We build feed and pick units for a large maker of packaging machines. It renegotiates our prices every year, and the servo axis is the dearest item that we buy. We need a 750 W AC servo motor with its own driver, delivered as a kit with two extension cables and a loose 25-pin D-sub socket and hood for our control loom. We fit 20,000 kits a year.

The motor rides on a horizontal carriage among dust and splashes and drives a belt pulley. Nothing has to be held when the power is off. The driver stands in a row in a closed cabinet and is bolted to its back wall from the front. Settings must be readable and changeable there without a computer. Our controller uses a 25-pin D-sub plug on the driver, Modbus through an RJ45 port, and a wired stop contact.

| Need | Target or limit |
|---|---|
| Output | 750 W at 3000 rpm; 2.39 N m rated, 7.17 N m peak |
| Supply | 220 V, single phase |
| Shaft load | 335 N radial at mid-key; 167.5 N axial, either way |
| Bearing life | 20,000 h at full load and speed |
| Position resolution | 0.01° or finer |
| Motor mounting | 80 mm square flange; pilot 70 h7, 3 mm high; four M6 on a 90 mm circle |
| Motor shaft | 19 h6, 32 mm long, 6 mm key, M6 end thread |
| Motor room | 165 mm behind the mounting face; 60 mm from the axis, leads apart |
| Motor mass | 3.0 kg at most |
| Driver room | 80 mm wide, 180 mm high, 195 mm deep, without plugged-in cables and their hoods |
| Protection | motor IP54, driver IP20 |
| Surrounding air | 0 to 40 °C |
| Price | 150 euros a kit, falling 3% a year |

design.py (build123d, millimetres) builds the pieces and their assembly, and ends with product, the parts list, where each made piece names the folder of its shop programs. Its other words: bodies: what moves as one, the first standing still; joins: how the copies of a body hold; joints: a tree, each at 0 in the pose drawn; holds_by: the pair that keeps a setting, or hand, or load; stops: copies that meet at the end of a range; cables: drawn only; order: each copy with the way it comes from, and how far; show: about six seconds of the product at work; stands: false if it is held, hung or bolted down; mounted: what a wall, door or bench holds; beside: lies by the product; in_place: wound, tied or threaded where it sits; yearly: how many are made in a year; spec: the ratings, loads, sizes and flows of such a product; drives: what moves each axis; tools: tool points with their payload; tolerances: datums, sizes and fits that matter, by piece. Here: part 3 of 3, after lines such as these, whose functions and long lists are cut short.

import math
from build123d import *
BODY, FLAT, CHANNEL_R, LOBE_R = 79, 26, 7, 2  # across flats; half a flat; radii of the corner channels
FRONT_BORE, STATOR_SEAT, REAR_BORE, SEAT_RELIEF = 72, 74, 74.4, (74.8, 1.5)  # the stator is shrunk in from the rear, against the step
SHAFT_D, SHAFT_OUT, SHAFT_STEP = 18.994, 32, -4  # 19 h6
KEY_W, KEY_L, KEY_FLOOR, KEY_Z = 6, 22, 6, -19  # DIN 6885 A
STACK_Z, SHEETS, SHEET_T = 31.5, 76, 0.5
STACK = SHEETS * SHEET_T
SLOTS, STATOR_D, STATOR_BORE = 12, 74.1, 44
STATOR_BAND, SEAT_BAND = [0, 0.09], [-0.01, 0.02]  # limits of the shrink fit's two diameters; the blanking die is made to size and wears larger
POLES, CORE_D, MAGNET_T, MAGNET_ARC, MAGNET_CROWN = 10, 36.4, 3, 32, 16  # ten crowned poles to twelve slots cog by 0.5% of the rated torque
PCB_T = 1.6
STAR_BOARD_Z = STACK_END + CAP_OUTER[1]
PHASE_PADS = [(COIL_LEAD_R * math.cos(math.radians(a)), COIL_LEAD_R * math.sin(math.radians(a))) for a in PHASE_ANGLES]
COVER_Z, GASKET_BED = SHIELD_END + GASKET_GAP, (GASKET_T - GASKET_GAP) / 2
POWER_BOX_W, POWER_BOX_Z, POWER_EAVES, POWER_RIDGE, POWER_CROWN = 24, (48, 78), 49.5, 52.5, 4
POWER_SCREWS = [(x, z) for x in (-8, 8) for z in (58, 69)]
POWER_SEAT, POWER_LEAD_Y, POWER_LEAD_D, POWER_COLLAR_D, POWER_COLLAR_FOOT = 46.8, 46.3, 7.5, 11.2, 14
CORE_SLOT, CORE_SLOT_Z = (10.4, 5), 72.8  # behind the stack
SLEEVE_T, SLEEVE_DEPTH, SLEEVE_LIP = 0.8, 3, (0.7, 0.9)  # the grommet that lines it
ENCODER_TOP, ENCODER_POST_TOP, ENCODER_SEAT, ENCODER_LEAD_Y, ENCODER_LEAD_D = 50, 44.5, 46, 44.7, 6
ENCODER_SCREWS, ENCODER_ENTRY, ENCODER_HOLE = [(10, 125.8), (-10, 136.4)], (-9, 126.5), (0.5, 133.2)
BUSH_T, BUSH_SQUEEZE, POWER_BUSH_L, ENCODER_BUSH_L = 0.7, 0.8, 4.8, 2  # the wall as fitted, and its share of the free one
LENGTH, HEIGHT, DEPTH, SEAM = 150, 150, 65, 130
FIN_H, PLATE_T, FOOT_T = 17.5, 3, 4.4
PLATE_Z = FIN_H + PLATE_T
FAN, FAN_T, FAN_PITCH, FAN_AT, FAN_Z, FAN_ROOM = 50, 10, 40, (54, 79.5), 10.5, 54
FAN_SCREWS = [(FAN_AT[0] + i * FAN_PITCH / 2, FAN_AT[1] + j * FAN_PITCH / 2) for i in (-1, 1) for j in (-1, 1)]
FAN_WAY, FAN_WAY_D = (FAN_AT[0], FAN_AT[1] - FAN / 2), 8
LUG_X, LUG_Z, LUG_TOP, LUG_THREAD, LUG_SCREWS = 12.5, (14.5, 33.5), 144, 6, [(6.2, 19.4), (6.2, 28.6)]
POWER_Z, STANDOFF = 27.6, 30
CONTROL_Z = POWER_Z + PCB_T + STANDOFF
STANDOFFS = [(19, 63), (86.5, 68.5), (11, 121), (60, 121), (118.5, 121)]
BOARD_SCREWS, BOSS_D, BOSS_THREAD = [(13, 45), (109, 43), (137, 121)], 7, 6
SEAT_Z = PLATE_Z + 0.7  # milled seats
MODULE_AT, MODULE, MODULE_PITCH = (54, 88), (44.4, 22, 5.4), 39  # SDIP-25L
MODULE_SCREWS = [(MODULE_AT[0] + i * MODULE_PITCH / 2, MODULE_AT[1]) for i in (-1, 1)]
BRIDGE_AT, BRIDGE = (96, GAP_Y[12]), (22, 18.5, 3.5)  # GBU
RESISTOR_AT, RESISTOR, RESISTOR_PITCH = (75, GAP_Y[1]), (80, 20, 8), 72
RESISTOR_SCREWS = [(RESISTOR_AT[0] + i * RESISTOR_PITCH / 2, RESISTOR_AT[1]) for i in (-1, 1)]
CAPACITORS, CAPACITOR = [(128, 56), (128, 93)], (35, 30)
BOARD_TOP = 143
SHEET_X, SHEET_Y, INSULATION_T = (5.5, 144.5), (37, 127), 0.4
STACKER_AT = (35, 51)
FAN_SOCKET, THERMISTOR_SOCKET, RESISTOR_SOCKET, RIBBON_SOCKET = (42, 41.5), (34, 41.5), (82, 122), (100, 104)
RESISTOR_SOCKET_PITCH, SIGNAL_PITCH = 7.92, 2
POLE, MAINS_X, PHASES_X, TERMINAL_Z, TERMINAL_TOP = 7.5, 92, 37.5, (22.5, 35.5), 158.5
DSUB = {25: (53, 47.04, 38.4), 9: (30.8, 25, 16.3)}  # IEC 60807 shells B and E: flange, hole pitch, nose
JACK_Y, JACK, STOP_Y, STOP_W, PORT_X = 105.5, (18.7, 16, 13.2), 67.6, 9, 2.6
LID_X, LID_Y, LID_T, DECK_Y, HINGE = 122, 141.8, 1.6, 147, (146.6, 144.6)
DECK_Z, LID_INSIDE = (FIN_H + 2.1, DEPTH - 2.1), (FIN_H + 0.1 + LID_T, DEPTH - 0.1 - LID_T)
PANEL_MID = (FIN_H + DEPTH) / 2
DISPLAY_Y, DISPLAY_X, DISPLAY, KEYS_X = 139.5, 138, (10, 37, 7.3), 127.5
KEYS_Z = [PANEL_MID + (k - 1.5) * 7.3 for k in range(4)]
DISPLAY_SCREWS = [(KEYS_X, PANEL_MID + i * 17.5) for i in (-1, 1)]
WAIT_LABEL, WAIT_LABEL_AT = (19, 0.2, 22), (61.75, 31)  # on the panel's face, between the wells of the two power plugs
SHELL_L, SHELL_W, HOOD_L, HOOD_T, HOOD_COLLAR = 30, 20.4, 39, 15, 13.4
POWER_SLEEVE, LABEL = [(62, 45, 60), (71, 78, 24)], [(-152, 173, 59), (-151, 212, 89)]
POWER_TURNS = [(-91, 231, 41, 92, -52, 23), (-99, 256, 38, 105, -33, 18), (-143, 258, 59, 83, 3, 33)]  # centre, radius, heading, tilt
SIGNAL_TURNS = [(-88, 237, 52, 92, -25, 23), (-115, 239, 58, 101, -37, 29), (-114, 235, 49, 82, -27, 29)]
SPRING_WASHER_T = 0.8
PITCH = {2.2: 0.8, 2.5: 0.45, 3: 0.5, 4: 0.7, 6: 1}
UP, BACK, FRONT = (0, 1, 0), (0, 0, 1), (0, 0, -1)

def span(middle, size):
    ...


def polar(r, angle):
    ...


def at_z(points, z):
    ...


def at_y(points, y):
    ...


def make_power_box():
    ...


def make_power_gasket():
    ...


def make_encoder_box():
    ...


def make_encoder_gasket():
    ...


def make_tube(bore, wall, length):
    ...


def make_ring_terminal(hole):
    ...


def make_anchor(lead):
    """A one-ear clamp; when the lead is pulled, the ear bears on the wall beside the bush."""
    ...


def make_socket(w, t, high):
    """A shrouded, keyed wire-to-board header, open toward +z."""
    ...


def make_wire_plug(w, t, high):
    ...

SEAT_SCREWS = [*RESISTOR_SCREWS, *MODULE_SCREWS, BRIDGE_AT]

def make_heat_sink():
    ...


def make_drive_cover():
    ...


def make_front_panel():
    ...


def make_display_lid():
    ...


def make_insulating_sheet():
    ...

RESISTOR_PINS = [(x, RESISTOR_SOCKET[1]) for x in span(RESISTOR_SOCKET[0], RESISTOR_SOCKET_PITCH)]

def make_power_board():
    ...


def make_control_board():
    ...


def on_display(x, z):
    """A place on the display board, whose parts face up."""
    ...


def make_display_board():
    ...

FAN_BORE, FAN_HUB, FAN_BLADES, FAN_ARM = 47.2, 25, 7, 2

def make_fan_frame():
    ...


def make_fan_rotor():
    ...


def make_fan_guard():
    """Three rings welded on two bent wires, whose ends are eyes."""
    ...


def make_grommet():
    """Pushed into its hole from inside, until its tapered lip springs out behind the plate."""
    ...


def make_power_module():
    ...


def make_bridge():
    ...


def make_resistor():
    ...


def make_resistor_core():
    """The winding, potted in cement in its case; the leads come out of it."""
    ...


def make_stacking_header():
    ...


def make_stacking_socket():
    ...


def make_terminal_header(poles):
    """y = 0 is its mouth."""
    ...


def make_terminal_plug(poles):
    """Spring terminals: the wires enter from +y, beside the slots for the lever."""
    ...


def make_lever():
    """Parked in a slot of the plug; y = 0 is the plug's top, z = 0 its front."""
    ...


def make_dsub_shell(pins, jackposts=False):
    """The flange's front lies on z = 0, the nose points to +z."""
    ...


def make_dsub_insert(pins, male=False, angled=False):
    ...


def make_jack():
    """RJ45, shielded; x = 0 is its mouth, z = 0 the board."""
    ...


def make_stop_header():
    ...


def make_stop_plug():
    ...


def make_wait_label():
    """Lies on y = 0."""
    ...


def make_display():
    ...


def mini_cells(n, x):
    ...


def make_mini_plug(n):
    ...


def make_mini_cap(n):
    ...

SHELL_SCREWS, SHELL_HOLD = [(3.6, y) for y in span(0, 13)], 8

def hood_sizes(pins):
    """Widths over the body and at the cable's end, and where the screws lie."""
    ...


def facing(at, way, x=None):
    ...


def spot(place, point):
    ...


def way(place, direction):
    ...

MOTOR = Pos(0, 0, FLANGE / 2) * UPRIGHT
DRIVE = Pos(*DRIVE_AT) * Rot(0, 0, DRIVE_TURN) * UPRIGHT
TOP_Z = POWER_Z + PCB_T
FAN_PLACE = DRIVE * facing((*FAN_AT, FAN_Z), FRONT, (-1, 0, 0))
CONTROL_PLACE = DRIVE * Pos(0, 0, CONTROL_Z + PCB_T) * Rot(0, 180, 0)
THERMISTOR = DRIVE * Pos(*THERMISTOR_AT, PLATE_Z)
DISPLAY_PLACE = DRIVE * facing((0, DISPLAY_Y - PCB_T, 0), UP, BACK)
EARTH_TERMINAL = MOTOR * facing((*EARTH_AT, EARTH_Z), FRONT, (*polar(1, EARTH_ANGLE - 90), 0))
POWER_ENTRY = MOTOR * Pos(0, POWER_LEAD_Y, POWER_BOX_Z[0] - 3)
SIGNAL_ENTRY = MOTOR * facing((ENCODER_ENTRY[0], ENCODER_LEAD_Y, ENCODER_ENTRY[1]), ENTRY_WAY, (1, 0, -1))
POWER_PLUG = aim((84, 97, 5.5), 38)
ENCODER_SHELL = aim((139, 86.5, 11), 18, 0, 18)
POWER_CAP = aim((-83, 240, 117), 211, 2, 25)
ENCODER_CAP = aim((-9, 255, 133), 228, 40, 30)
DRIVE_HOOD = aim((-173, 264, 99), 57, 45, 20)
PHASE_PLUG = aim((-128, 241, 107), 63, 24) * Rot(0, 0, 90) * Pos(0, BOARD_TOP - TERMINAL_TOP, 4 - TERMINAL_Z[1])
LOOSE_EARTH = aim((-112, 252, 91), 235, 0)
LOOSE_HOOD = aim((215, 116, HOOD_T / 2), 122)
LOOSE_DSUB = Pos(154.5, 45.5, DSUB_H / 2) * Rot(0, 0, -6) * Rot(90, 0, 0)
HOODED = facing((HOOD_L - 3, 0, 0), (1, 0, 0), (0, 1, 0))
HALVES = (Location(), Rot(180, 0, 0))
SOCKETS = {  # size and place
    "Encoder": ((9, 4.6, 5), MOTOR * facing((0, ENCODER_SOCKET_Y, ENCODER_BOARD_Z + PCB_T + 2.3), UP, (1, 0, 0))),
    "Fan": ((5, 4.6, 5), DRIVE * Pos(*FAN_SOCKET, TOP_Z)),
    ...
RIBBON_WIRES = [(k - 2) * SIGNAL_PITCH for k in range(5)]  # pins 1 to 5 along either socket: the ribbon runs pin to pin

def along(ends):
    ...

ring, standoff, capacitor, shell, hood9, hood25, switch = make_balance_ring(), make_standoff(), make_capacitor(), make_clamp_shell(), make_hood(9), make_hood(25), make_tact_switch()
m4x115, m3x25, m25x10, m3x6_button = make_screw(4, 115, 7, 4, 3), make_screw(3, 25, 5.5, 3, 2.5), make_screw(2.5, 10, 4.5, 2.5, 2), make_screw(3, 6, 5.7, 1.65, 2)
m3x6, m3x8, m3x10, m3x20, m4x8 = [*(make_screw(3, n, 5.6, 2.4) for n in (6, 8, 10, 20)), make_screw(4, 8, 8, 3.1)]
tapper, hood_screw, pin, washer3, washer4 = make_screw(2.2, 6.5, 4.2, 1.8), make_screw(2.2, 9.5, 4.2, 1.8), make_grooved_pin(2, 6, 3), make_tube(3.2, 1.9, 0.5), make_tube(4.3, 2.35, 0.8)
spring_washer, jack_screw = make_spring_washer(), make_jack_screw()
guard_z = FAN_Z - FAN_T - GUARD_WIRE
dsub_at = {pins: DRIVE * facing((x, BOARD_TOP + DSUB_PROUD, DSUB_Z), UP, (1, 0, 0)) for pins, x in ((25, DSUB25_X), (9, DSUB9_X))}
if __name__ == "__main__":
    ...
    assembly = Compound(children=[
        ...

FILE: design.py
        MOTOR * Pos(0, BODY / 2 - GASKET_BED, 0) * make_power_gasket(),  # Power gasket-1
        MOTOR * make_power_box(),  # Power box-1
        POWER_ENTRY * make_tube(POWER_LEAD_D, BUSH_T / BUSH_SQUEEZE, POWER_BUSH_L),  # Power bush-1
        POWER_ENTRY * Pos(0, 0, POWER_BUSH_L) * make_anchor(POWER_LEAD_D),  # Power anchor-1
        *[MOTOR * facing(p, UP) * m25x10 for p in at_y(POWER_SCREWS, POWER_SEAT)],  # Box screw
        MOTOR * Pos(0, BODY / 2 - GASKET_BED, 0) * make_encoder_gasket(),  # Encoder gasket-1
        MOTOR * make_encoder_box(),  # Encoder box-1
        SIGNAL_ENTRY * make_tube(ENCODER_LEAD_D, BUSH_T / 2 / BUSH_SQUEEZE, ENCODER_BUSH_L),  # Encoder bush-1
        SIGNAL_ENTRY * Pos(0, 0, ENCODER_BUSH_L) * make_anchor(ENCODER_LEAD_D),  # Encoder anchor-1
        *[MOTOR * facing(p, UP) * tapper for p in at_y(ENCODER_SCREWS, ENCODER_SEAT)],  # Tapping screw
        DRIVE * make_heat_sink(),  # Heat sink-1
        FAN_PLACE * make_fan_frame(),  # Fan frame-1
        FAN_PLACE * make_fan_rotor(),  # Fan rotor-1
        FAN_PLACE * Pos(0, 0, FAN_T) * make_fan_guard(),  # Fan guard-1
        *[DRIVE * facing((*p, guard_z), FRONT) * washer3 for p in FAN_SCREWS],  # Fan washer
        *[DRIVE * facing((*p, guard_z - 0.5), FRONT) * m3x20 for p in FAN_SCREWS],  # Fan screw
        *[DRIVE * facing(p, UP) * washer4 for p in at_y(LUG_SCREWS, LUG_TOP)],  # Earth washer
        *[DRIVE * facing(p, UP) * m4x8 for p in at_y(LUG_SCREWS, LUG_TOP + 0.8)],  # Earth screw
        DRIVE * Pos(0, 0, PLATE_Z) * make_insulating_sheet(),  # Insulating sheet-1
        DRIVE * Pos(*FAN_WAY, PLATE_Z) * make_grommet(),  # Grommet-1
        DRIVE * Pos(*RESISTOR_AT, SEAT_Z) * make_resistor(),  # Braking resistor-1
        DRIVE * Pos(*RESISTOR_AT, SEAT_Z) * make_resistor_core(),  # Resistor core-1
        *[DRIVE * Pos(*p, SEAT_Z + t) * spring_washer for p, t in zip(SEAT_SCREWS, (1.5, 1.5, MODULE[2], MODULE[2], BRIDGE[2]))],  # Spring washer
        *[DRIVE * Pos(*p, SEAT_Z + 1.5 + SPRING_WASHER_T) * m3x6 for p in RESISTOR_SCREWS],  # Short screw
        DRIVE * Pos(*MODULE_AT, SEAT_Z) * make_power_module(),  # Power module-1
        *[DRIVE * Pos(*p, SEAT_Z + MODULE[2] + SPRING_WASHER_T) * m3x10 for p in MODULE_SCREWS],  # Module screw
        DRIVE * Pos(*BRIDGE_AT, SEAT_Z) * make_bridge(),  # Bridge rectifier-1
        DRIVE * Pos(*BRIDGE_AT, SEAT_Z + BRIDGE[2] + SPRING_WASHER_T) * m3x8,  # Bridge screw-1
        DRIVE * Pos(0, 0, POWER_Z) * make_power_board(),  # Power board-1
        *[DRIVE * Pos(*p, TOP_Z) * m3x6 for p in BOARD_SCREWS],  # Short screw
        THERMISTOR * make_ring_terminal(3.2),  # Thermistor-1
        THERMISTOR * Pos(0, 0, 0.75) * Rot(0, 0, 180) * spring_washer,  # Spring washer-7
        THERMISTOR * Pos(0, 0, 0.75 + SPRING_WASHER_T) * m3x6,  # Short screw-10
        *[DRIVE * Pos(*p, TOP_Z) * standoff for p in STANDOFFS],  # Standoff
        *[DRIVE * Pos(*p, TOP_Z) * capacitor for p in CAPACITORS],  # Bus capacitor
        DRIVE * Pos(MAINS_X, BOARD_TOP, 0) * make_terminal_header(5),  # Mains header-1
        DRIVE * Pos(PHASES_X, BOARD_TOP, 0) * make_terminal_header(3),  # Phase header-1
        DRIVE * Pos(*STACKER_AT, TOP_Z) * make_stacking_header(),  # Stacking header-1
        DRIVE * facing((*STACKER_AT, CONTROL_Z), FRONT, (1, 0, 0)) * make_stacking_socket(),  # Stacking socket-1
        CONTROL_PLACE * make_control_board(),  # Control board-1
        *[DRIVE * Pos(*p, CONTROL_Z + PCB_T) * m3x6_button for p in STANDOFFS],  # Button screw
        dsub_at[25] * make_dsub_shell(25, True),  # IO port shell-1
        dsub_at[25] * make_dsub_insert(25, True, True),  # IO port insert-1
        dsub_at[9] * make_dsub_shell(9, True),  # Encoder port shell-1
        dsub_at[9] * make_dsub_insert(9, False, True),  # Encoder port insert-1
        DRIVE * Pos(PORT_X, JACK_Y, CONTROL_Z) * make_jack(),  # RJ45 jack-1
        DRIVE * Pos(PORT_X, STOP_Y, CONTROL_Z) * make_stop_header(),  # Stop header-1
        DRIVE * Pos(PORT_X, STOP_Y, CONTROL_Z) * make_stop_plug(),  # Stop plug-1
        DRIVE * make_drive_cover(),  # Drive cover-1
        DRIVE * make_front_panel(),  # Front panel-1
        DRIVE * Pos(WAIT_LABEL_AT[0], HEIGHT, WAIT_LABEL_AT[1]) * make_wait_label(),  # Wait label-1
        DRIVE * make_display_lid(),  # Display lid-1
        *[DRIVE * facing((*HINGE, z + 4 * s), (0, 0, -s)) * pin for z, s in zip(DECK_Z, (1, -1))],  # Hinge pin
        DISPLAY_PLACE * make_display_board(),  # Display board-1
        DISPLAY_PLACE * Pos(*on_display(DISPLAY_X, PANEL_MID), PCB_T) * make_display(),  # Display-1
        *[DISPLAY_PLACE * Pos(*on_display(KEYS_X, z), PCB_T) * switch for z in KEYS_Z],  # Key switch
        *[DRIVE * facing(p, (0, -1, 0)) * tapper for p in at_y(DISPLAY_SCREWS, DISPLAY_Y - PCB_T)],  # Tapping screw
        DRIVE * Pos(MAINS_X, BOARD_TOP, 0) * make_terminal_plug(5),  # Mains plug-1
        DRIVE * Pos(MAINS_X, TERMINAL_TOP, TERMINAL_Z[0]) * make_lever(),  # Terminal lever-1
        SOCKETS["Encoder"][1] * make_socket(*SOCKETS["Encoder"][0]),  # Encoder socket-1
        SOCKETS["Encoder"][1] * make_wire_plug(*SOCKETS["Encoder"][0]),  # Encoder wire plug-1
        SOCKETS["Fan"][1] * make_socket(*SOCKETS["Fan"][0]),  # Fan socket-1
        SOCKETS["Fan"][1] * make_wire_plug(*SOCKETS["Fan"][0]),  # Fan plug-1
        SOCKETS["Thermistor"][1] * make_socket(*SOCKETS["Thermistor"][0]),  # Thermistor socket-1
        SOCKETS["Thermistor"][1] * make_wire_plug(*SOCKETS["Thermistor"][0]),  # Thermistor plug-1
        SOCKETS["Resistor"][1] * make_socket(*SOCKETS["Resistor"][0]),  # Resistor socket-1
        SOCKETS["Resistor"][1] * make_wire_plug(*SOCKETS["Resistor"][0]),  # Resistor plug-1
        *[SOCKETS[n][1] * make_socket(*SOCKETS[n][0]) for n in ("Ribbon", "Display")],  # Ribbon socket
        *[SOCKETS[n][1] * make_wire_plug(*SOCKETS[n][0]) for n in ("Ribbon", "Display")],  # Ribbon plug
        along(POWER_SLEEVE)[0] * make_tube(POWER_LEAD_D, 0.8, along(POWER_SLEEVE)[1]),  # Lead sleeve-1
        POWER_PLUG * make_mini_plug(2),  # Power plug-1
        ENCODER_SHELL * Pos(SHELL_L - SHELL_HOLD, 0, 0) * Rot(180, 0, 0) * make_mini_plug(3),  # Encoder plug-1
        ENCODER_SHELL * HALVES[0] * shell,  # Upper plug shell-1
        ENCODER_SHELL * HALVES[1] * shell,  # Lower plug shell-1
        *[ENCODER_SHELL * half * Pos(*SHELL_SCREWS[1], 2.6) * tapper for half in HALVES],  # Plug screw
        ENCODER_CAP * HALVES[0] * shell,  # Upper cap shell-1
        ENCODER_CAP * HALVES[1] * shell,  # Lower cap shell-1
        *[ENCODER_CAP * half * Pos(*SHELL_SCREWS[1], 2.6) * tapper for half in HALVES],  # Cap screw
        ENCODER_CAP * Pos(SHELL_L - SHELL_HOLD, 0, 0) * make_mini_cap(3),  # Encoder cap-1
        POWER_CAP * make_mini_cap(2),  # Power cap-1
        PHASE_PLUG * make_terminal_plug(3),  # Phase plug-1
        LOOSE_EARTH * make_ring_terminal(4.3),  # Earth ring-1
        along(LABEL)[0] * make_tube(ENCODER_LEAD_D + 0.5, 0.8, along(LABEL)[1]),  # Cable label-1
        DRIVE_HOOD * HALVES[0] * hood9,  # Upper cable hood-1
        DRIVE_HOOD * HALVES[1] * hood9,  # Lower cable hood-1
        DRIVE_HOOD * HOODED * make_dsub_shell(9),  # Cable D-sub shell-1
        DRIVE_HOOD * HOODED * make_dsub_insert(9, True),  # Cable D-sub insert-1
        *[DRIVE_HOOD * half * Pos(*hood_sizes(9)[2][1], HOOD_T / 2 - 2.5) * hood_screw for half in HALVES],  # Hood screw
        *[DRIVE_HOOD * facing((HOOD_L - 13, y, 0), (-1, 0, 0)) * jack_screw for y in span(0, DSUB[9][1])],  # Jack screw
        LOOSE_HOOD * HALVES[0] * hood25,  # Upper hood-1
        LOOSE_HOOD * HALVES[1] * hood25,  # Lower hood-1
        LOOSE_DSUB * make_dsub_shell(25),  # Loose D-sub shell-1
        LOOSE_DSUB * make_dsub_insert(25),  # Loose D-sub insert-1
    ])


# ================================================================ the product
def copies(name, count, first=1):
    return [f"{name}-{k}" for k in range(first, first + count)]


def put(names, place, direction, travel):
    return {"put": [names] if isinstance(names, str) else names, "from": way(place, direction), "travel": travel}


def stacked(names, travel):
    return [put(name, MOTOR, FRONT, travel) for name in names]


def thread(d, start, end, male=False):
    return {"male": male, "d": d, "pitch": PITCH[d], "from": list(start), "to": list(end)}


def threads(d, places, direction, depth):
    return [thread(d, p, [a + depth * b for a, b in zip(p, direction)]) for p in places]


def made(folder, material, finish, **more):
    return {"folder": folder, "material": material, "finish": finish, **more}


def bought(name, material, finish, grams, **more):
    return {"bought": name, "material": material, "finish": finish, "grams": grams, **more}


def route(place, points, start=None, end=None):
    """Points of a cable, each with the way it runs there."""
    p = [Vector(spot(place, q)) for q in points]
    ways = [(p[1] - p[0]), *[(b - a).normalized() + (c - b).normalized() for a, b, c in zip(p, p[1:], p[2:])], (p[-1] - p[-2])]
    for k, given in ((0, start), (-1, end)):
        if given:
            ways[k] = Vector(way(place, given))
    return [["frame", [round(v, 2) for v in q], [round(v, 4) for v in w.normalized()]] for q, w in zip(p, ways)]


def gate(place, point, direction):
    return [["frame", spot(place, point), way(place, direction)]]


def cable(d, colour, *parts):
    return {"d": d, "finish": f"{colour} plastic", "through": [p for part in parts for p in part]}


def coiled(turns):
    return [spot(Pos(x, y, z) * Rot(0, 0, heading) * Rot(tilt, 0, 0), (*polar(r, -90 - 45 * k), 0)) for x, y, z, r, heading, tilt in turns for k in range(7)]


WORLD, OUT, IN, DOWN = Location(), (1, 0, 0), (-1, 0, 0), (0, -1, 0)
CORE_D_WIRE, CONTACT = 1.6, 10.5  # a core; where a crimp contact sits in its housing
RIBBON_FOLD = [((116, 113), 9, OUT), ((138, 114), 0, OUT), ((138, 121), 0, IN), ((129, 121), 0, IN), ((129, 128), 0, OUT), ((134, 128), 0, OUT)]  # over the fuse, then slack to take the panel off
LEADS_Z, LEADS_ASIDE = 53, 6  # the resistor's leads pass over the supply and the relay, and beside a standoff
SLEEVE_PLACE, SLEEVE_L = along(POWER_SLEEVE)
LABEL_PLACE, LABEL_L = along(LABEL)
STATOR, ROTOR = copies("Stator lamination", SHEETS), copies("Rotor lamination", SHEETS)
COILS, MAGNETS, LINERS, INSULATORS = copies("Coil", SLOTS), copies("Magnet", POLES), copies("Slot liner", SLOTS), copies("Tooth insulator", 2 * SLOTS)
BLACK, WHITE, SLATE = "black plastic", "white plastic", "#33384a plastic"
PLUG_KIT, CAP_KIT = (f"Mini-Universal MATE-N-LOK {kind}, 3 x 3, 4.14 pitch, with contacts and strain relief" for kind in ("plug", "cap"))
DSUB_KIT, RESISTOR_UNIT = "D-sub plug, 9 pins, solder cups, with hood", "aluminium-clad braking resistor 50 ohm 40 W, 80 x 20 x 8"
SHELL_THREAD, HOOD_THREAD = threads(2.2, at_z(SHELL_SCREWS[:1], 0), BACK, 2.6), threads(2.2, at_z(hood_sizes(9)[2][:1], 0), BACK, HOOD_T / 2 - 2.5)


def round_bore(*points):
    """Points in the motor from (radius, angle, z)."""
    return [(*polar(r, angle), z) for r, angle, z in points]


CORE_BEND, CORE_RUN = 3 * CORE_D_WIRE, 35  # the cores pass over the connection board
CORE_DROP = CORE_SLOT_Z - CORE_SLOT[1] / 2 + SLEEVE_T + CORE_D_WIRE / 2
PHASE_WAYS = [round_bore((35, 76, 83.5), (34, 50, 87), (31.5, 27, 87.5)), round_bore((34.5, 89, 86), (32, 90, 93), (26.5, 83, 96), (25.5, 74, 91.5), (29.5, 74, 85.5)),
              round_bore((34.5, 93, 84), (32, 105, 89.5), (31, 124, 89))]
EARTH_TURN = round_bore(*[(CORE_RUN + 0.6, 105 + 30 * k, 82.5 + 1.7 * k) for k in range(11)], (33, 80, 101.5))  # a spare turn, so that the rear shield comes off with its earth core on
ENCODER_TURN = round_bore((27, 65, 138), *[(23, 30 - 45 * k, 140) for k in range(6)], (28, 130, 138.5), (29, 105, 135.5))  # and one for the rear cover


def motor_cores():
    """Three phases from the connection board and the earth from the rear shield, through the grommet, the box and the lead to the plug."""
    cores = []
    for k, colour in enumerate(("red", "white", "blue", "green-yellow")):
        x, bend = (1.5 - k) * CORE_D_WIRE, CORE_RUN + CORE_BEND
        lead = [gate(MOTOR, (x, POWER_LEAD_Y, POWER_SCREWS[0][1] + 2), BACK), gate(MOTOR, (x, bend + CORE_BEND, CORE_DROP - CORE_BEND), BACK),
                gate(MOTOR, (x, bend, CORE_DROP), DOWN), gate(MOTOR, (x, CORE_RUN, CORE_DROP + CORE_BEND), BACK)]
        if k < 3:
            inside = route(MOTOR, [(x, CORE_RUN, STAR_BOARD_Z), *PHASE_WAYS[k], (*PHASE_PADS[k], STAR_BOARD_Z + PCB_T)], BACK, FRONT)
        else:
            inside = route(MOTOR, [(x, CORE_RUN, STAR_BOARD_Z), *EARTH_TURN], BACK) + gate(EARTH_TERMINAL, (13, 0, 1.65), IN)
        cores.append(cable(CORE_D_WIRE, colour, *lead, inside))
        _, y, z = mini_cells(2, 0)[k]
        cores.append(cable(CORE_D_WIRE, colour, gate(SLEEVE_PLACE, (y * 0.6, z * 0.6, SLEEVE_L), BACK), gate(POWER_PLUG, (0, y, z), OUT), gate(POWER_PLUG, (CONTACT, y, z), OUT)))
    return cores


EXTENSION_END, EXTENSION_WAY = (-139, 215, 86), (0.25, 0.8, 0.55)
extension_cores = [cable(CORE_D_WIRE, colour, gate(WORLD, EXTENSION_END, EXTENSION_WAY), gate(PHASE_PLUG, ((k - 1) * POLE, TERMINAL_TOP - BOARD_TOP, TERMINAL_Z[1] - 4), DOWN),
                         gate(PHASE_PLUG, ((k - 1) * POLE, TERMINAL_TOP - BOARD_TOP - 9.5, TERMINAL_Z[1] - 4), DOWN))
                   for k, colour in enumerate(("blue", "brown", "black"))]

product = {
    "name": "750 W AC servo motor with drive, 80 mm flange, 220 V",
    "yearly": 20000,
    "pieces": {
        "Housing": made("housing", "aluminium 6063-T6", "aluminium", threads=threads(2.5, at_y(POWER_SCREWS, BODY / 2), DOWN, 3)),
        "Front flange": made("front_flange", "aluminium A380", "aluminium"),
        "Rear shield": made("rear_shield", "aluminium A380", "aluminium"),
        "Body screw": bought("socket head through screw M4 x 115, class 8.8", "bolt steel 23MnB4", "blackened steel", 12.4, threads=[thread(4, (0, 0, -95), (0, 0, -115), True)]),
        "Stator pin": bought("slotted spring pin ISO 8752 2 x 4", "spring steel", "blackened steel", 0.06),
        "Core grommet": bought("oval rubber grommet for a 10.4 x 5 slot, 2.3 wall", "rubber EPDM", "black rubber", 0.12),
        "Stator lamination": made("stator_lamination", "electrical steel M400-50A", "dark grey steel"),
        "Slot liner": bought("slot liner, aramid paper 0.25, class F", "aramid paper", "#e8dcb0 plastic", 0.5, flexible=True),
        "Tooth insulator": made("tooth_insulator", "PBT-GF30 V0", WHITE),
        "Coil": bought("enamelled copper wire 0.71, class F, 40 turns", "copper", "copper", 15.7),
        "Connection board": made("connection_board", "FR4", "green"),
        "Shaft": made("shaft", "steel C45", "steel"),
        "Key": bought("parallel key DIN6885 A 6 x 6 x 22, steel C45", "steel C45", "steel", 5.8),
        "Balance ring": made("balance_ring", "brass C360", "brass"),
        "Rotor lamination": made("rotor_lamination", "electrical steel M400-50A", "dark grey steel"),
        "Magnet": bought("arc magnet NdFeB N45SH, R18.2 inside, crown R16, 3 thick, 38 long, 32 degrees", "neodymium", "nickel", 9.1),
        "Magnet band": bought("aramid banding tape with epoxy, 0.25", "aramid", "#d8b83a plastic", 1.8),
        "Front inner ring": {"bought": "BEARING 6204"},
        "Front outer ring": {"bought": "BEARING 6204"},
        "Rear inner ring": {"bought": "BEARING 6202"},
        "Rear outer ring": {"bought": "BEARING 6202"},
        "Bore circlip": bought("bore circlip DIN 472 47 x 1.75, groove 49.5 x 1.85", "spring steel", "blackened steel", 6.48, flexible=True),
        "Shaft circlip": bought("shaft circlip DIN 471 20 x 1.2, groove 19 x 1.3", "spring steel", "blackened steel", 1.31, flexible=True),
        "Wave washer": bought("wave spring washer for bearing 6202, 34.6 x 29 x 0.4, free height 3, 60 N at 1.7", "spring steel", "blackened steel", 0.878, flexible=True),
        "Shaft seal": bought("rotary shaft seal DIN 3760 AS 20 x 30 x 4, NBR", "rubber NBR", "black rubber", 3.5),
        "Earth terminal": bought("crimp ring terminal M3 for 0.5 to 1.5 mm2, tinned copper", "copper", "tin", 0.5),
        "Spring washer": bought("spring lock washer M3, DIN 127 B, 3.1 x 6.2 x 0.8", "spring steel", "zinc steel", 0.11),
        "Short screw": {"bought": "ISO7045 M3x6"},
        "Encoder hub": made("encoder_hub", "brass C360", "brass"),
        "Encoder magnet": bought("encoder disc magnet NdFeB N35SH, 6 x 2.5, magnetised across its diameter, 150 C", "neodymium", "nickel", 0.53),
        "Encoder board": made("encoder_board", "FR4", "green"),
        "Cover gasket": made("cover_gasket", "foam", "black rubber"),
        "Rear cover": made("rear_cover", "PBT-GF30 V0", BLACK),
        "Cover screw": {"bought": "ISO4762 M3x25"},
        "Power gasket": made("power_gasket", "foam", "black rubber"),
        "Power box": made("power_box", "PA6-GF30 V0", BLACK),
        "Power bush": bought("cable bush for 7.5 mm cable, NBR", "rubber NBR", "black rubber", 0.12),
        "Power anchor": bought("one-ear crimp clamp for 7.5 mm, band 3.2 x 0.5", "stainless steel 304", "steel", 0.4),
        "Box screw": {"bought": "ISO4762 M2.5x10"},
        "Encoder gasket": made("encoder_gasket", "foam", "black rubber"),
        "Encoder box": made("encoder_box", "PA6-GF30 V0", BLACK),
        "Encoder bush": bought("cable bush for 6 mm cable, NBR", "rubber NBR", "black rubber", 0.05),
        "Encoder anchor": bought("one-ear crimp clamp for 6 mm, band 3.2 x 0.5", "stainless steel 304", "steel", 0.35),
        "Tapping screw": {"bought": "TAPPING 2.2x6.5"},
        "Heat sink": made("heat_sink", "aluminium A380", "aluminium"),
        "Fan frame": bought("axial fan with brushless motor, 50 x 50 x 10, 24 V 1.2 W, 18 m3/h", "PBT-GF30", BLACK, 13.9),
        "Fan rotor": bought("axial fan with brushless motor, 50 x 50 x 10, 24 V 1.2 W, 18 m3/h", "PBT-GF30", BLACK, 9.6),
        "Fan guard": bought("wire finger guard for a 50 mm fan", "mild steel S235", "chrome", 5),
        "Fan washer": {"bought": "ISO7089 M3"},
        "Fan screw": {"bought": "ISO7045 M3x20"},
        "Earth washer": {"bought": "ISO7089 M4"},
        "Earth screw": {"bought": "ISO7045 M4x8"},
        "Insulating sheet": made("insulating_sheet", "PC V0", BLACK),
        "Grommet": bought("push-in rubber grommet for an 8 mm hole, 3 mm panel", "rubber EPDM", "black rubber", 0.2),
        "Braking resistor": bought(RESISTOR_UNIT, "aluminium 6063-T6", "aluminium", 12),
        "Resistor core": bought(RESISTOR_UNIT, "ceramic", WHITE, 14),
        "Power module": bought("three-phase IGBT power module STGIPS30C60, 600 V 30 A, SDIP-25L", "epoxy", BLACK, 13),
        "Module screw": {"bought": "ISO7045 M3x10"},
        "Bridge rectifier": bought("bridge rectifier GBU8M, 1000 V 8 A", "epoxy", BLACK, 4),
        "Bridge screw": {"bought": "ISO7045 M3x8"},
        "Thermistor": bought("NTC thermistor 10 kohm in an M3 ring lug, with two leads", "copper", "tin", 0.5),
        "Power board": made("power_board", "FR4", "green"),

        "Standoff": bought("male-female hexagon standoff M3 x 30 + 6, 5.5 across flats, brass", "brass C360", "brass", 6.68,
                           threads=[thread(3, (0, 0, -0.75), (0, 0, -6), True), thread(3, (0, 0, STANDOFF), (0, 0, STANDOFF - 6))]),
        "Bus capacitor": bought("snap-in electrolytic capacitor 470 uF 400 V, 35 x 30", "aluminium", BLACK, 42),
        "Mains header": bought("pluggable terminal header, 5 poles, 7.5 pitch, 400 V 16 A", "PA6", WHITE, 4.5),
        "Phase header": bought("pluggable terminal header, 3 poles, 7.5 pitch, 400 V 16 A", "PA6", BLACK, 2.8),
        "Stacking header": bought("board stacking pin header 2 x 10, 2.54 pitch, 27.5 long", "brass", BLACK, 2.8),
        "Stacking socket": bought("pin socket 2 x 10, 2.54 pitch", "PBT-GF30", BLACK, 1.6),
        "Control board": made("control_board", "FR4", "green"),
        "Button screw": {"bought": "ISO7380 M3x6"},
        "IO port shell": bought("D-sub plug, 25 pins, right angle, with jack posts and board locks", "steel DC01", "nickel", 9),
        "IO port insert": bought("D-sub plug, 25 pins, right angle, with jack posts and board locks", "PBT-GF30", BLACK, 8),
        "Encoder port shell": bought("D-sub socket, 9 pins, right angle, with jack posts and board locks", "steel DC01", "nickel", 5.5),
        "Encoder port insert": bought("D-sub socket, 9 pins, right angle, with jack posts and board locks", "PBT-GF30", BLACK, 3.5),
        "RJ45 jack": bought("shielded RJ45 jack 8P8C, right angle, with pegs and shield tabs", "brass", "nickel", 4),
        "Stop header": bought("pluggable terminal header, 2 poles, 3.81 pitch", "PA6", "#3f9e62 plastic", 0.7),
        "Stop plug": bought("pluggable screw terminal, 2 poles, 3.81 pitch", "PA6", "#3f9e62 plastic", 1.6),
        "Drive cover": made("drive_cover", "PC-ABS V0", SLATE),
        "Front panel": made("front_panel", "PC-ABS V0", SLATE),
        "Wait label": bought("self-adhesive warning label 19 x 22 x 0.2, printed with a shock sign and 5 min", "PC", "#f0c020 plastic", 0.1),
        "Display lid": made("display_lid", "PC", "#17171c plastic"),
        "Hinge pin": bought("grooved pin ISO 8745 2 x 6, half length", "free-cutting steel 11SMnPb30", "zinc steel", 0.15),
        "Display board": made("display_board", "FR4", "green"),
        "Display": bought("five-digit seven-segment LED display, 0.28 inch, red", "epoxy", BLACK, 3),
        "Key switch": bought("surface-mount tact switch 6 x 6 x 8, four gull wings", "PA6", BLACK, 0.3),
        "Mains plug": bought("pluggable spring terminal, 5 poles, 7.5 pitch, 400 V 16 A", "PA6", WHITE, 12),
        "Terminal lever": bought("operating lever for spring terminals", "PA6", "#e6e0b8 plastic", 0.4),
        "Encoder socket": bought("keyed wire-to-board header, 5 pins, 1.5 pitch, 125 C", "PA6-GF30", WHITE, 0.2),
        "Encoder wire plug": bought("keyed crimp housing, 5 pins, 1.5 pitch, 125 C", "PA6-GF30", WHITE, 0.2),
        "Fan socket": bought("keyed wire-to-board header, 2 pins, 1.5 pitch", "PA6", WHITE, 0.2),
        "Fan plug": bought("keyed crimp housing, 2 pins, 1.5 pitch", "PA6", WHITE, 0.2),
        "Thermistor socket": bought("keyed wire-to-board header, 2 pins, 2 pitch", "PA6", WHITE, 0.2),
        "Thermistor plug": bought("keyed crimp housing, 2 pins, 2 pitch", "PA6", WHITE, 0.2),
        "Resistor socket": bought("keyed wire-to-board header, 2 pins, 7.92 pitch, 10 A", "PA6", WHITE, 0.7),
        "Resistor plug": bought("keyed crimp housing, 2 pins, 7.92 pitch, 10 A", "PA6", WHITE, 0.6),
        "Ribbon socket": bought("keyed wire-to-board header, 5 pins, 2 pitch", "PA6", WHITE, 0.3),
        "Ribbon plug": bought("keyed crimp housing, 5 pins, 2 pitch", "PA6", WHITE, 0.3),
        "Lead sleeve": bought("heat-shrink sleeve 12/6, adhesive lined", "polyolefin", BLACK, 1.1),
        "Power plug": bought("Mini-Universal MATE-N-LOK plug, 2 x 2, 4.14 pitch, with pins", "PA6", WHITE, 2.4),
        "Encoder plug": bought(PLUG_KIT, "PA6", WHITE, 4),
        "Upper plug shell": bought(PLUG_KIT, "PA6", BLACK, 2.9, threads=SHELL_THREAD),
        "Lower plug shell": bought(PLUG_KIT, "PA6", BLACK, 2.9, threads=SHELL_THREAD),
        "Plug screw": bought(PLUG_KIT, "steel C10C", "zinc steel", 0.2, threads=[thread(2.2, (0, 0, 0), (0, 0, -6.5), True)]),
        "Encoder cap": bought(CAP_KIT, "PA6", WHITE, 4),
        "Upper cap shell": bought(CAP_KIT, "PA6", BLACK, 2.9, threads=SHELL_THREAD),
        "Lower cap shell": bought(CAP_KIT, "PA6", BLACK, 2.9, threads=SHELL_THREAD),
        "Cap screw": bought(CAP_KIT, "steel C10C", "zinc steel", 0.2, threads=[thread(2.2, (0, 0, 0), (0, 0, -6.5), True)]),
        "Power cap": bought("Mini-Universal MATE-N-LOK cap, 2 x 2, 4.14 pitch, with sockets", "PA6", WHITE, 2.4),
        "Phase plug": bought("pluggable spring terminal, 3 poles, 7.5 pitch, 400 V 16 A", "PA6", WHITE, 7),
        "Earth ring": bought("crimp ring terminal M4 for 0.5 to 1.5 mm2, tinned copper", "copper", "tin", 0.6),
        "Cable label": bought("heat-shrink marker sleeve 12/6", "polyolefin", WHITE, 1),
        "Upper cable hood": bought(DSUB_KIT, "ABS", BLACK, 3.5, threads=HOOD_THREAD),
        "Lower cable hood": bought(DSUB_KIT, "ABS", BLACK, 3.5, threads=HOOD_THREAD),
        "Cable D-sub shell": bought(DSUB_KIT, "steel DC01", "nickel", 3.5),
        "Cable D-sub insert": bought(DSUB_KIT, "PBT-GF30", BLACK, 1.8),
        "Hood screw": bought(DSUB_KIT, "steel C10C", "zinc steel", 0.3, threads=[thread(2.2, (0, 0, 0), (0, 0, -9.5), True)]),
        "Jack screw": bought(DSUB_KIT, "steel C10C", "nickel", 0.9),  # UNC 4-40
        "Upper hood": bought("D-sub hood in two halves, 25 pins", "ABS", BLACK, 7),
        "Lower hood": bought("D-sub hood in two halves, 25 pins", "ABS", BLACK, 7),
        "Loose D-sub shell": bought("D-sub socket, 25 pins, solder cups", "steel DC01", "nickel", 6),
        "Loose D-sub insert": bought("D-sub socket, 25 pins, solder cups", "PBT-GF30", WHITE, 5),
    },
    "bodies": {
        "frame": ["Front flange-1"],
        "rotor": ["Shaft-1", "Key-1", *copies("Balance ring", 2), *ROTOR, *MAGNETS, "Magnet band-1", "Front inner ring-1", "Rear inner ring-1", "Shaft circlip-1",
                  "Encoder hub-1", "Encoder magnet-1"],
        "impeller": ["Fan rotor-1"],
        "lid": ["Display lid-1"],
    },
    "joins": [
        *[[a, b, "press"] for pack in (STATOR, ROTOR) for a, b in zip(pack, pack[1:])],  # the interlocks
        *[[sheet, "Housing-1", "press"] for sheet in STATOR[round(SEAT_RELIEF[1] / SHEET_T):]],  # shrunk in; the bands of both diameters keep it tight when the motor is hot
        *[[piece, "Housing-1", "press"] for piece in ("Stator pin-1", "Core grommet-1")],
        *[[sheet, "Shaft-1", "glue"] for sheet in ROTOR],
        *[[magnet, ring, "glue"] for magnet in MAGNETS for ring in copies("Balance ring", 2)],  # and along its whole back, to all the laminations
        *[["Magnet band-1", magnet, "glue"] for magnet in MAGNETS],
        *[[liner, STATOR[SHEETS // 2], "glue"] for liner in LINERS],  # varnish holds them to all the laminations
        *[[coil, cap, "tie"] for coil, cap in zip(2 * COILS, INSULATORS)],
        *[[coil, "Connection board-1", "solder"] for coil in COILS],
        *[[piece, "Shaft-1", "press"] for piece in ("Key-1", "Front inner ring-1", "Rear inner ring-1")],
        *[[piece, "Shaft-1", "glue"] for piece in (*copies("Balance ring", 2), "Encoder hub-1")],
        ["Encoder magnet-1", "Encoder hub-1", "glue"],
        ["Shaft seal-1", "Front flange-1", "press"],
        ["Power bush-1", "Power box-1", "press"],
        ["Encoder bush-1", "Encoder box-1", "press"],
        ["Encoder socket-1", "Encoder board-1", "solder"],
        ["Grommet-1", "Heat sink-1", "snap"],
        ["Insulating sheet-1", "Heat sink-1", "glue"],
        # the capacitors stand in silicone as well
        *[[piece, "Power board-1", "solder"] for piece in ("Power module-1", "Bridge rectifier-1", "Bus capacitor-1", "Bus capacitor-2", "Mains header-1", "Phase header-1",
                                                           "Stacking header-1", "Fan socket-1", "Thermistor socket-1", "Resistor socket-1")],
        *[[piece, "Control board-1", "solder"] for piece in ("Stacking socket-1", "IO port insert-1", "IO port shell-1", "Encoder port insert-1", "Encoder port shell-1", "RJ45 jack-1",
                                                             "Stop header-1", "Ribbon socket-1")],
        *[[piece, "Display board-1", "solder"] for piece in ("Display-1", *copies("Key switch", 4), "Ribbon socket-2")],
        # plugs hold by their contacts and latches
        *[[f"{name} plug-{k}", f"{seat}-{k}", "press"] for name, seat, k in (
            ("Encoder wire", "Encoder socket", 1), ("Fan", "Fan socket", 1), ("Resistor", "Resistor socket", 1), ("Ribbon", "Ribbon socket", 1), ("Ribbon", "Ribbon socket", 2),
            ("Thermistor", "Thermistor socket", 1), ("Mains", "Mains header", 1), ("Stop", "Stop header", 1))],
        ["Terminal lever-1", "Mains plug-1", "press"],
        ["Drive cover-1", "Heat sink-1", "snap"],
        ["Front panel-1", "Drive cover-1", "snap"],
        ["Wait label-1", "Front panel-1", "glue"],
        *[[pin, "Front panel-1", "press"] for pin in copies("Hinge pin", 2)],
    ],
    "joints": [
        {"name": "shaft", "type": "hinge", "on": "frame", "moves": "rotor", "at": spot(MOTOR, (0, 0, 0)), "axis": way(MOTOR, FRONT)},
        {"name": "fan", "type": "hinge", "on": "frame", "moves": "impeller", "at": spot(FAN_PLACE, (0, 0, 0)), "axis": way(FAN_PLACE, BACK)},
        {"name": "lid", "type": "hinge", "on": "frame", "moves": "lid", "at": spot(DRIVE, (*HINGE, PANEL_MID)), "axis": way(DRIVE, FRONT), "range": [0, 90],
         "holds_by": ["Display lid-1", "Front panel-1"]},
    ],
    "stops": [{"joint": "lid", "at": angle, "between": ["Display lid-1", "Front panel-1"]} for angle in (0, 90)],
    # Hot, the motor gives 0.53 N m/A: 2.54 N m at 4.8 A and 7.46 at 15 A, before friction; 1.6 ohm between lines
    "drives": [
        {"joint": "shaft", "by": [COILS[0], MAGNETS[0]], "rated": 2.39, "peak": 7.17, "speed": 18000, "brake": False},
        {"joint": "fan", "by": ["Fan frame-1", "Fan rotor-1"], "rated": 0.0008, "peak": 0.0016, "speed": 30000, "brake": False},  # 0.42 W at the hub of the 1.2 W that it draws
    ],
    "tools": [{"on": "Shaft-1", "at": spot(MOTOR, (0, 0, KEY_Z)), "payload_kg": 34}],  # it lifts nothing: this is the 335 N that it bears across the key
    # Rails   mains 220 V single phase, 7 A, at L and N of the mains plug, through a ceramic T10A fuse that breaks 1500 A
    #         earth at the two screws on the heat sink; through the standoffs it reaches the logic's 0 V and the ports' shells, through two Y capacitors the bus
    #         bus 310 V, 3 A (9 A peak), from the bridge through the inrush resistor and its relay to two 470 uF capacitors with a 100 kohm 3 W bleeder
    #         24 V, 0.25 A of the 0.42 A that the isolated supply on the bus gives (up to 430 V in): fan and two converters
    #         15 V, 0.08 A, isolated again: gates and relay; 5 V from it for the module's inputs
    #         5 V, 0.54 A of the 1 A that its converter gives: current sensors, control board, display and encoder; 3.3 V from a regulator on the control and the encoder board
    # Motor   30 A power module, 4.8 A, 15 A peak (21 A crest, trips at 27) -> phase plug -> power extension -> 2 x 2 plug -> power lead -> connection board
    # Encoder 5 V and RS485 at the 9-pin D-sub -> signal extension -> 3 x 3 plug -> encoder lead -> encoder board
    #         an SM712 TVS array guards the pair at both of its ends, and another the Modbus pair at the RJ45
    # Fan     24 V at the fan socket -> its own lead.  Braking resistor: T1.6A fuse -> yellow link -> resistor socket -> its own leads -> chopper
    # Heat    thermistor on the heat sink -> its own leads -> thermistor socket -> stacking header -> controller, which stops the drive at 85 C
    # Stop    green two-pole plug -> optocoupler -> return of the six gate optocouplers: open, the module's gates are off.  No brake.
    "cables": [
        cable(POWER_LEAD_D, "black", gate(MOTOR, (0, POWER_LEAD_Y, POWER_SCREWS[0][1] + 2), FRONT), gate(MOTOR, (0, POWER_LEAD_Y, POWER_BOX_Z[0] - 3), FRONT),
              route(WORLD, [(7, 28.5, 86), (23, 22, 86), (37, 23, 84.5), (54, 32, 74)], (0.7, -0.7, 0)), gate(SLEEVE_PLACE, (0, 0, 0), BACK), gate(SLEEVE_PLACE, (0, 0, SLEEVE_L), BACK)),
        *motor_cores(),
        cable(ENCODER_LEAD_D, "black", gate(MOTOR, (-4.5, ENCODER_LEAD_Y, 131), (-1, 0, -1)), gate(MOTOR, (ENCODER_ENTRY[0] - 1, ENCODER_LEAD_Y, ENCODER_ENTRY[1] - 1), (-1, 0, -1)),
              route(WORLD, [(24, 105, 85), (33.6, 85, 85), (43, 66, 81), (56, 62.5, 67), (66, 68, 52), (78, 74, 36), (96, 84, 22), (117, 84, 13)]),
              gate(ENCODER_SHELL, (0, 0, 0), OUT), gate(ENCODER_SHELL, (SHELL_L - SHELL_HOLD + CONTACT, 0, 0), OUT)),
        cable(2.4, "grey", gate(MOTOR, (-4.5, ENCODER_LEAD_Y, 131), (1, -0.6, 1)), route(MOTOR, [(ENCODER_HOLE[0], BODY / 2 - 1.5, ENCODER_HOLE[1]), *ENCODER_TURN], DOWN),
              gate(SOCKETS["Encoder"][1], (0, 0, SOCKETS["Encoder"][0][2] + 1.5), FRONT)),
        cable(POWER_LEAD_D, "black", gate(POWER_CAP, (0, 0, 0), IN), route(WORLD, [(-52, 254, 115), (-24, 251, 106), (-10, 225, 85), *coiled(POWER_TURNS), (-52, 200, 36), (-58, 140, 22),
              (-97, 113, 26), (-116, 127, 32), (-130, 146, 43), (-139, 168, 57), (-142, 196, 72), EXTENSION_END], end=EXTENSION_WAY)),
        *extension_cores,
        cable(CORE_D_WIRE, "green-yellow", gate(WORLD, EXTENSION_END, EXTENSION_WAY), gate(LOOSE_EARTH, (13, 0, 1.65), IN)),
        cable(ENCODER_LEAD_D + 0.5, "black", gate(ENCODER_CAP, (SHELL_L - SHELL_HOLD + CONTACT, 0, 0), IN), gate(ENCODER_CAP, (0, 0, 0), IN), route(WORLD, [(0, 252, 104), (-8, 222, 70), *coiled(SIGNAL_TURNS), (-52, 150, 14), (-73, 103, 19),
              (-103, 105, 20), (-120, 117, 28), (-137, 139, 40)]), gate(LABEL_PLACE, (0, 0, 0), BACK), gate(LABEL_PLACE, (0, 0, LABEL_L), BACK), gate(DRIVE_HOOD, (0, 0, 0), OUT),
              gate(DRIVE_HOOD, (HOOD_L - 7, 0, 0), OUT)),
        cable(2.4, "yellow", route(DRIVE, [(MAINS_X - POLE, TERMINAL_TOP - 6, 31.5), (MAINS_X - POLE - 2, TERMINAL_TOP + 7, 31.5), (70, 171.5, 32), (MAINS_X - 2 * POLE - 3, TERMINAL_TOP + 6, 31.5),
                                           (MAINS_X - 2 * POLE, TERMINAL_TOP - 6, 31.5)], UP, DOWN)),
        *[cable(1, colour, gate(DRIVE, (FAN_AT[0] + x, FAN_AT[1] - FAN_HUB / 2, FAN_Z - 0.7), DOWN), gate(DRIVE, (FAN_WAY[0] + x, FAN_WAY[1] + 4, FAN_Z - 0.7), DOWN),
                gate(DRIVE, (FAN_WAY[0] + x, FAN_WAY[1], FIN_H - 2), BACK), gate(DRIVE, (FAN_WAY[0] + x, FAN_WAY[1], TOP_Z + 8), BACK),
                gate(SOCKETS["Fan"][1], (x, 0, SOCKETS["Fan"][0][2] + 1.5), FRONT)) for x, colour in ((-0.62, "red"), (0.62, "black"))],
        *[cable(0.8, "black", gate(THERMISTOR, (13, x / 2, 1.65), OUT), gate(DRIVE, (FAN_WAY[0] + x / 2 + 1, FAN_WAY[1] + 6.5, PLATE_Z + 2), DOWN),
                gate(DRIVE, (FAN_WAY[0] + x / 2, FAN_WAY[1] + 1.8, POWER_Z - 0.5), BACK), gate(DRIVE, (FAN_WAY[0] + x / 2, FAN_WAY[1] + 1.8, TOP_Z + 10), BACK),
                gate(DRIVE, (FAN_SOCKET[0] + 4, FAN_SOCKET[1] + 2 - x / 2, TOP_Z + 17), IN),
                gate(SOCKETS["Thermistor"][1], (x, 0, SOCKETS["Thermistor"][0][2] + 1.5), FRONT)) for x in span(0, SIGNAL_PITCH)],
        *[cable(1.8, "white", gate(DRIVE, (x, RESISTOR_AT[1], SEAT_Z + RESISTOR[2]), BACK), gate(DRIVE, (x - LEADS_ASIDE, SHEET_Y[0], LEADS_Z), UP), gate(DRIVE, (x - LEADS_ASIDE, y - 22, LEADS_Z), UP),
                gate(DRIVE, (x, y, TOP_Z + SOCKETS["Resistor"][0][2] + 1.5), FRONT)) for x, y in RESISTOR_PINS],
        *[cable(1, "grey", gate(SOCKETS["Ribbon"][1], (x, 0, SOCKETS["Ribbon"][0][2] + 1.5), BACK), *(gate(DRIVE, (*at, PANEL_MID + lift - x), heading) for at, lift, heading in RIBBON_FOLD),
                gate(SOCKETS["Display"][1], (x, 0, SOCKETS["Display"][0][2] + 1.5), FRONT)) for x in RIBBON_WIRES],
    ],
    # Spigots go in with sealant, hot parts on thermal paste, and the motor's machine screws with thread locker; body screws 1.2 N m.
    # The wound stator is varnished, and the phase cores are soldered to its board, before the housing, heated to 180 C, goes over it; they are then drawn out through the slot.
    "order": [
        {"put": ["Front flange-1"]},
        put(["Front inner ring-1", "Front outer ring-1"], MOTOR, BACK, 25),
        put("Bore circlip-1", MOTOR, BACK, 10),
        {"group": "rotor", "steps": [
            {"put": ["Shaft-1"]},
            *stacked(["Balance ring-2", *ROTOR[::-1], "Balance ring-1"], 120),
            *[put(magnet, MOTOR, (*polar(1, k * 360 / POLES), 0), 10) for k, magnet in enumerate(MAGNETS)],
            {"put": ["Magnet band-1"], "in_place": "wound"},
            put(["Rear inner ring-1", "Rear outer ring-1"], MOTOR, BACK, 35)]},
        put("@rotor", MOTOR, BACK, 70),
        put("Shaft circlip-1", MOTOR, FRONT, 45),
        put("Shaft seal-1", MOTOR, FRONT, 45),
        {"group": "stator", "steps": [
            {"put": [STATOR[-1]]},
            *stacked(STATOR[-2::-1], 5),
            put(LINERS, MOTOR, FRONT, 45),
            put(INSULATORS[:SLOTS], MOTOR, FRONT, 10),
            put(INSULATORS[SLOTS:], MOTOR, BACK, 10),
            {"put": COILS, "in_place": "wound"},
            put("Connection board-1", MOTOR, BACK, 10),
            {"group": "housing", "steps": [{"put": ["Housing-1"]}, put("Stator pin-1", MOTOR, UP, 10)]},
            put("@housing", MOTOR, FRONT, 100),
            put("Core grommet-1", MOTOR, UP, 10)]},
        put("@stator", MOTOR, BACK, 130),
        put("Wave washer-1", MOTOR, BACK, 25),
        {"group": "shield", "steps": [{"put": ["Rear shield-1"]}, *(put(piece, MOTOR, FRONT, 20) for piece in ("Earth terminal-1", "Spring washer-1", "Short screw-1"))]},
        put("@shield", MOTOR, BACK, 35),
        put(copies("Body screw", 4), MOTOR, FRONT, 125),
        put("Encoder hub-1", MOTOR, BACK, 20),
        put("Encoder magnet-1", MOTOR, BACK, 10),
        {"group": "encoder", "steps": [{"put": ["Encoder board-1"]}, put("Encoder socket-1", MOTOR, BACK, 10)]},
        put("@encoder", MOTOR, BACK, 10),
        put(copies("Short screw", 3, 2), MOTOR, BACK, 15),
        put("Encoder wire plug-1", MOTOR, UP, 10),
        put("Cover gasket-1", MOTOR, BACK, 25),
        put("Rear cover-1", MOTOR, BACK, 30),
        put(copies("Cover screw", 4), MOTOR, BACK, 35),
        put(["Power gasket-1", "Encoder gasket-1"], MOTOR, UP, 15),
        {"group": "power outlet", "steps": [{"put": ["Power box-1"]}, put("Power bush-1", MOTOR, FRONT, 10), put("Power anchor-1", MOTOR, DOWN, 15)]},
        put("@power outlet", MOTOR, UP, 15),
        {"group": "encoder outlet", "steps": [{"put": ["Encoder box-1"]}, put("Encoder bush-1", MOTOR, (-1, 0, -1), 10), put("Encoder anchor-1", MOTOR, DOWN, 15)]},
        put("@encoder outlet", MOTOR, UP, 15),
        put(copies("Box screw", 4) + copies("Tapping screw", 2), MOTOR, UP, 20),
        put("Key-1", MOTOR, UP, 10),
        {"group": "drive", "steps": [
            {"put": ["Heat sink-1"]},
            put("Insulating sheet-1", DRIVE, BACK, 50),
            put(["Grommet-1", "Braking resistor-1", "Resistor core-1", "Thermistor-1"], DRIVE, BACK, 50),
            put(copies("Spring washer", 2, 2) + ["Spring washer-7"], DRIVE, BACK, 50),
            put(copies("Short screw", 2, 5) + ["Short screw-10"], DRIVE, BACK, 50),
            {"group": "power", "steps": [
                {"put": ["Power board-1"]},
                put(["Power module-1", "Bridge rectifier-1"], DRIVE, FRONT, 10),
                put([*copies("Bus capacitor", 2), "Mains header-1", "Phase header-1", "Stacking header-1", "Fan socket-1", "Thermistor socket-1", "Resistor socket-1"], DRIVE, BACK, 10)]},
            put("@power", DRIVE, BACK, 50),
            put(copies("Spring washer", 3, 4), DRIVE, BACK, 40),
            put(copies("Module screw", 2) + ["Bridge screw-1"], DRIVE, BACK, 40),
            put(copies("Short screw", 3, 7) + copies("Standoff", 5), DRIVE, BACK, 40),
            put("Fan frame-1", DRIVE, FRONT, 20) | {"put": ["Fan frame-1", "Fan rotor-1"]},
            put("Fan guard-1", DRIVE, FRONT, 10),
            put(copies("Fan washer", 4), DRIVE, FRONT, 10),
            put(copies("Fan screw", 4), DRIVE, FRONT, 25),
            put(["Fan plug-1", "Thermistor plug-1", "Resistor plug-1"], DRIVE, BACK, 30),
            {"group": "control", "steps": [
                {"put": ["Control board-1"]},
                put(["Stacking socket-1", "RJ45 jack-1", "Stop header-1", "Ribbon socket-1"], DRIVE, FRONT, 10),
                put(["IO port shell-1", "IO port insert-1"], DRIVE, FRONT, 10),
                put(["Encoder port shell-1", "Encoder port insert-1"], DRIVE, FRONT, 10),
                put("Ribbon plug-1", DRIVE, FRONT, 10)]},
            put("@control", DRIVE, BACK, 25),
            put(copies("Button screw", 5), DRIVE, BACK, 15),
            put("Drive cover-1", DRIVE, BACK, 50),
            {"group": "panel", "steps": [
                {"put": ["Front panel-1"]},
                put("Wait label-1", DRIVE, UP, 10),
                {"group": "display", "steps": [
                    {"put": ["Display board-1"]},
                    put(["Display-1", *copies("Key switch", 4)], DRIVE, UP, 10),
                    put("Ribbon socket-2", DRIVE, DOWN, 10)]},
                put("@display", DRIVE, DOWN, 30),
                put(copies("Tapping screw", 2, 3), DRIVE, DOWN, 25),
                put("Display lid-1", DRIVE, UP, 15),
                put("Hinge pin-1", DRIVE, FRONT, 10),
                put("Hinge pin-2", DRIVE, BACK, 10),
                put("Ribbon plug-2", DRIVE, DOWN, 15)]},
            put("@panel", DRIVE, UP, 35),
            *[put(piece, DRIVE, UP, 25) for piece in (*copies("Earth washer", 2), "Mains plug-1")],
            put(copies("Earth screw", 2) + ["Terminal lever-1"], DRIVE, UP, 25),
            put("Stop plug-1", DRIVE, IN, 15)]},
        put("@drive", WORLD, OUT, 50),
        put(["Lead sleeve-1", "Power plug-1", "Power cap-1", "Phase plug-1", "Earth ring-1", "Cable label-1"], WORLD, BACK, 5),
        put(["Encoder plug-1", "Upper plug shell-1", "Lower plug shell-1", *copies("Plug screw", 2)], WORLD, BACK, 5),
        put(["Encoder cap-1", "Upper cap shell-1", "Lower cap shell-1", *copies("Cap screw", 2)], WORLD, BACK, 5),
        put(["Cable D-sub shell-1", "Cable D-sub insert-1", "Upper cable hood-1", "Lower cable hood-1", *copies("Hood screw", 2), *copies("Jack screw", 2)], WORLD, BACK, 5),
        put(["Upper hood-1", "Lower hood-1"], WORLD, BACK, 20),
        put(["Loose D-sub shell-1", "Loose D-sub insert-1"], WORLD, BACK, 20),
    ],
    "show": [
        {"move": {"lid": 80}, "seconds": 0.8},
        {"move": {"shaft": 90, "fan": 540}, "seconds": 0.8},
        {"move": {"shaft": -90, "fan": 1260}, "seconds": 1},
        {"move": {"shaft": 1080, "fan": 3240}, "seconds": 2.6, "steady": True},
        {"move": {"lid": 0, "fan": 3780}, "seconds": 0.8},
    ],
    "tolerances": {
        "Stator lamination": {"features": [{"at": [STATOR_D / 2, 0, SHEET_T / 2], "size": STATOR_BAND}]},
        "Housing": {"features": [{"at": [STATOR_SEAT / 2, 0, STACK_Z + STACK / 2], "size": SEAT_BAND}]},
    },
    "stands": False,  # in use the motor is bolted on by its flange, and the drive to a cabinet's wall
    "mounted": ["Front flange-1", "Heat sink-1"],
    "beside": ["Upper hood-1", "Lower hood-1", "Loose D-sub shell-1", "Loose D-sub insert-1"],
    "spec": {
        "grams": 3900,  # an estimate: motor 2.6 kg, drive 1.2 kg, plugs 0.1 kg
        "volts": 220, "watts": 750, "ip": 20,  # the drive's; the motor is IP54
        "mates": [["Front flange-1", "PCD 90"]],
        "loads": [{"joint": "shaft", "newton_metres": 7.17},
                  {"on": "Shaft-1", "newtons": 335, "way": [0, 0, -1], "at": spot(MOTOR, (0, 0, KEY_Z))},
                  {"on": "Shaft-1", "newtons": 167.5, "way": way(MOTOR, BACK), "at": spot(MOTOR, (0, 0, -SHAFT_OUT))}],
    },
}
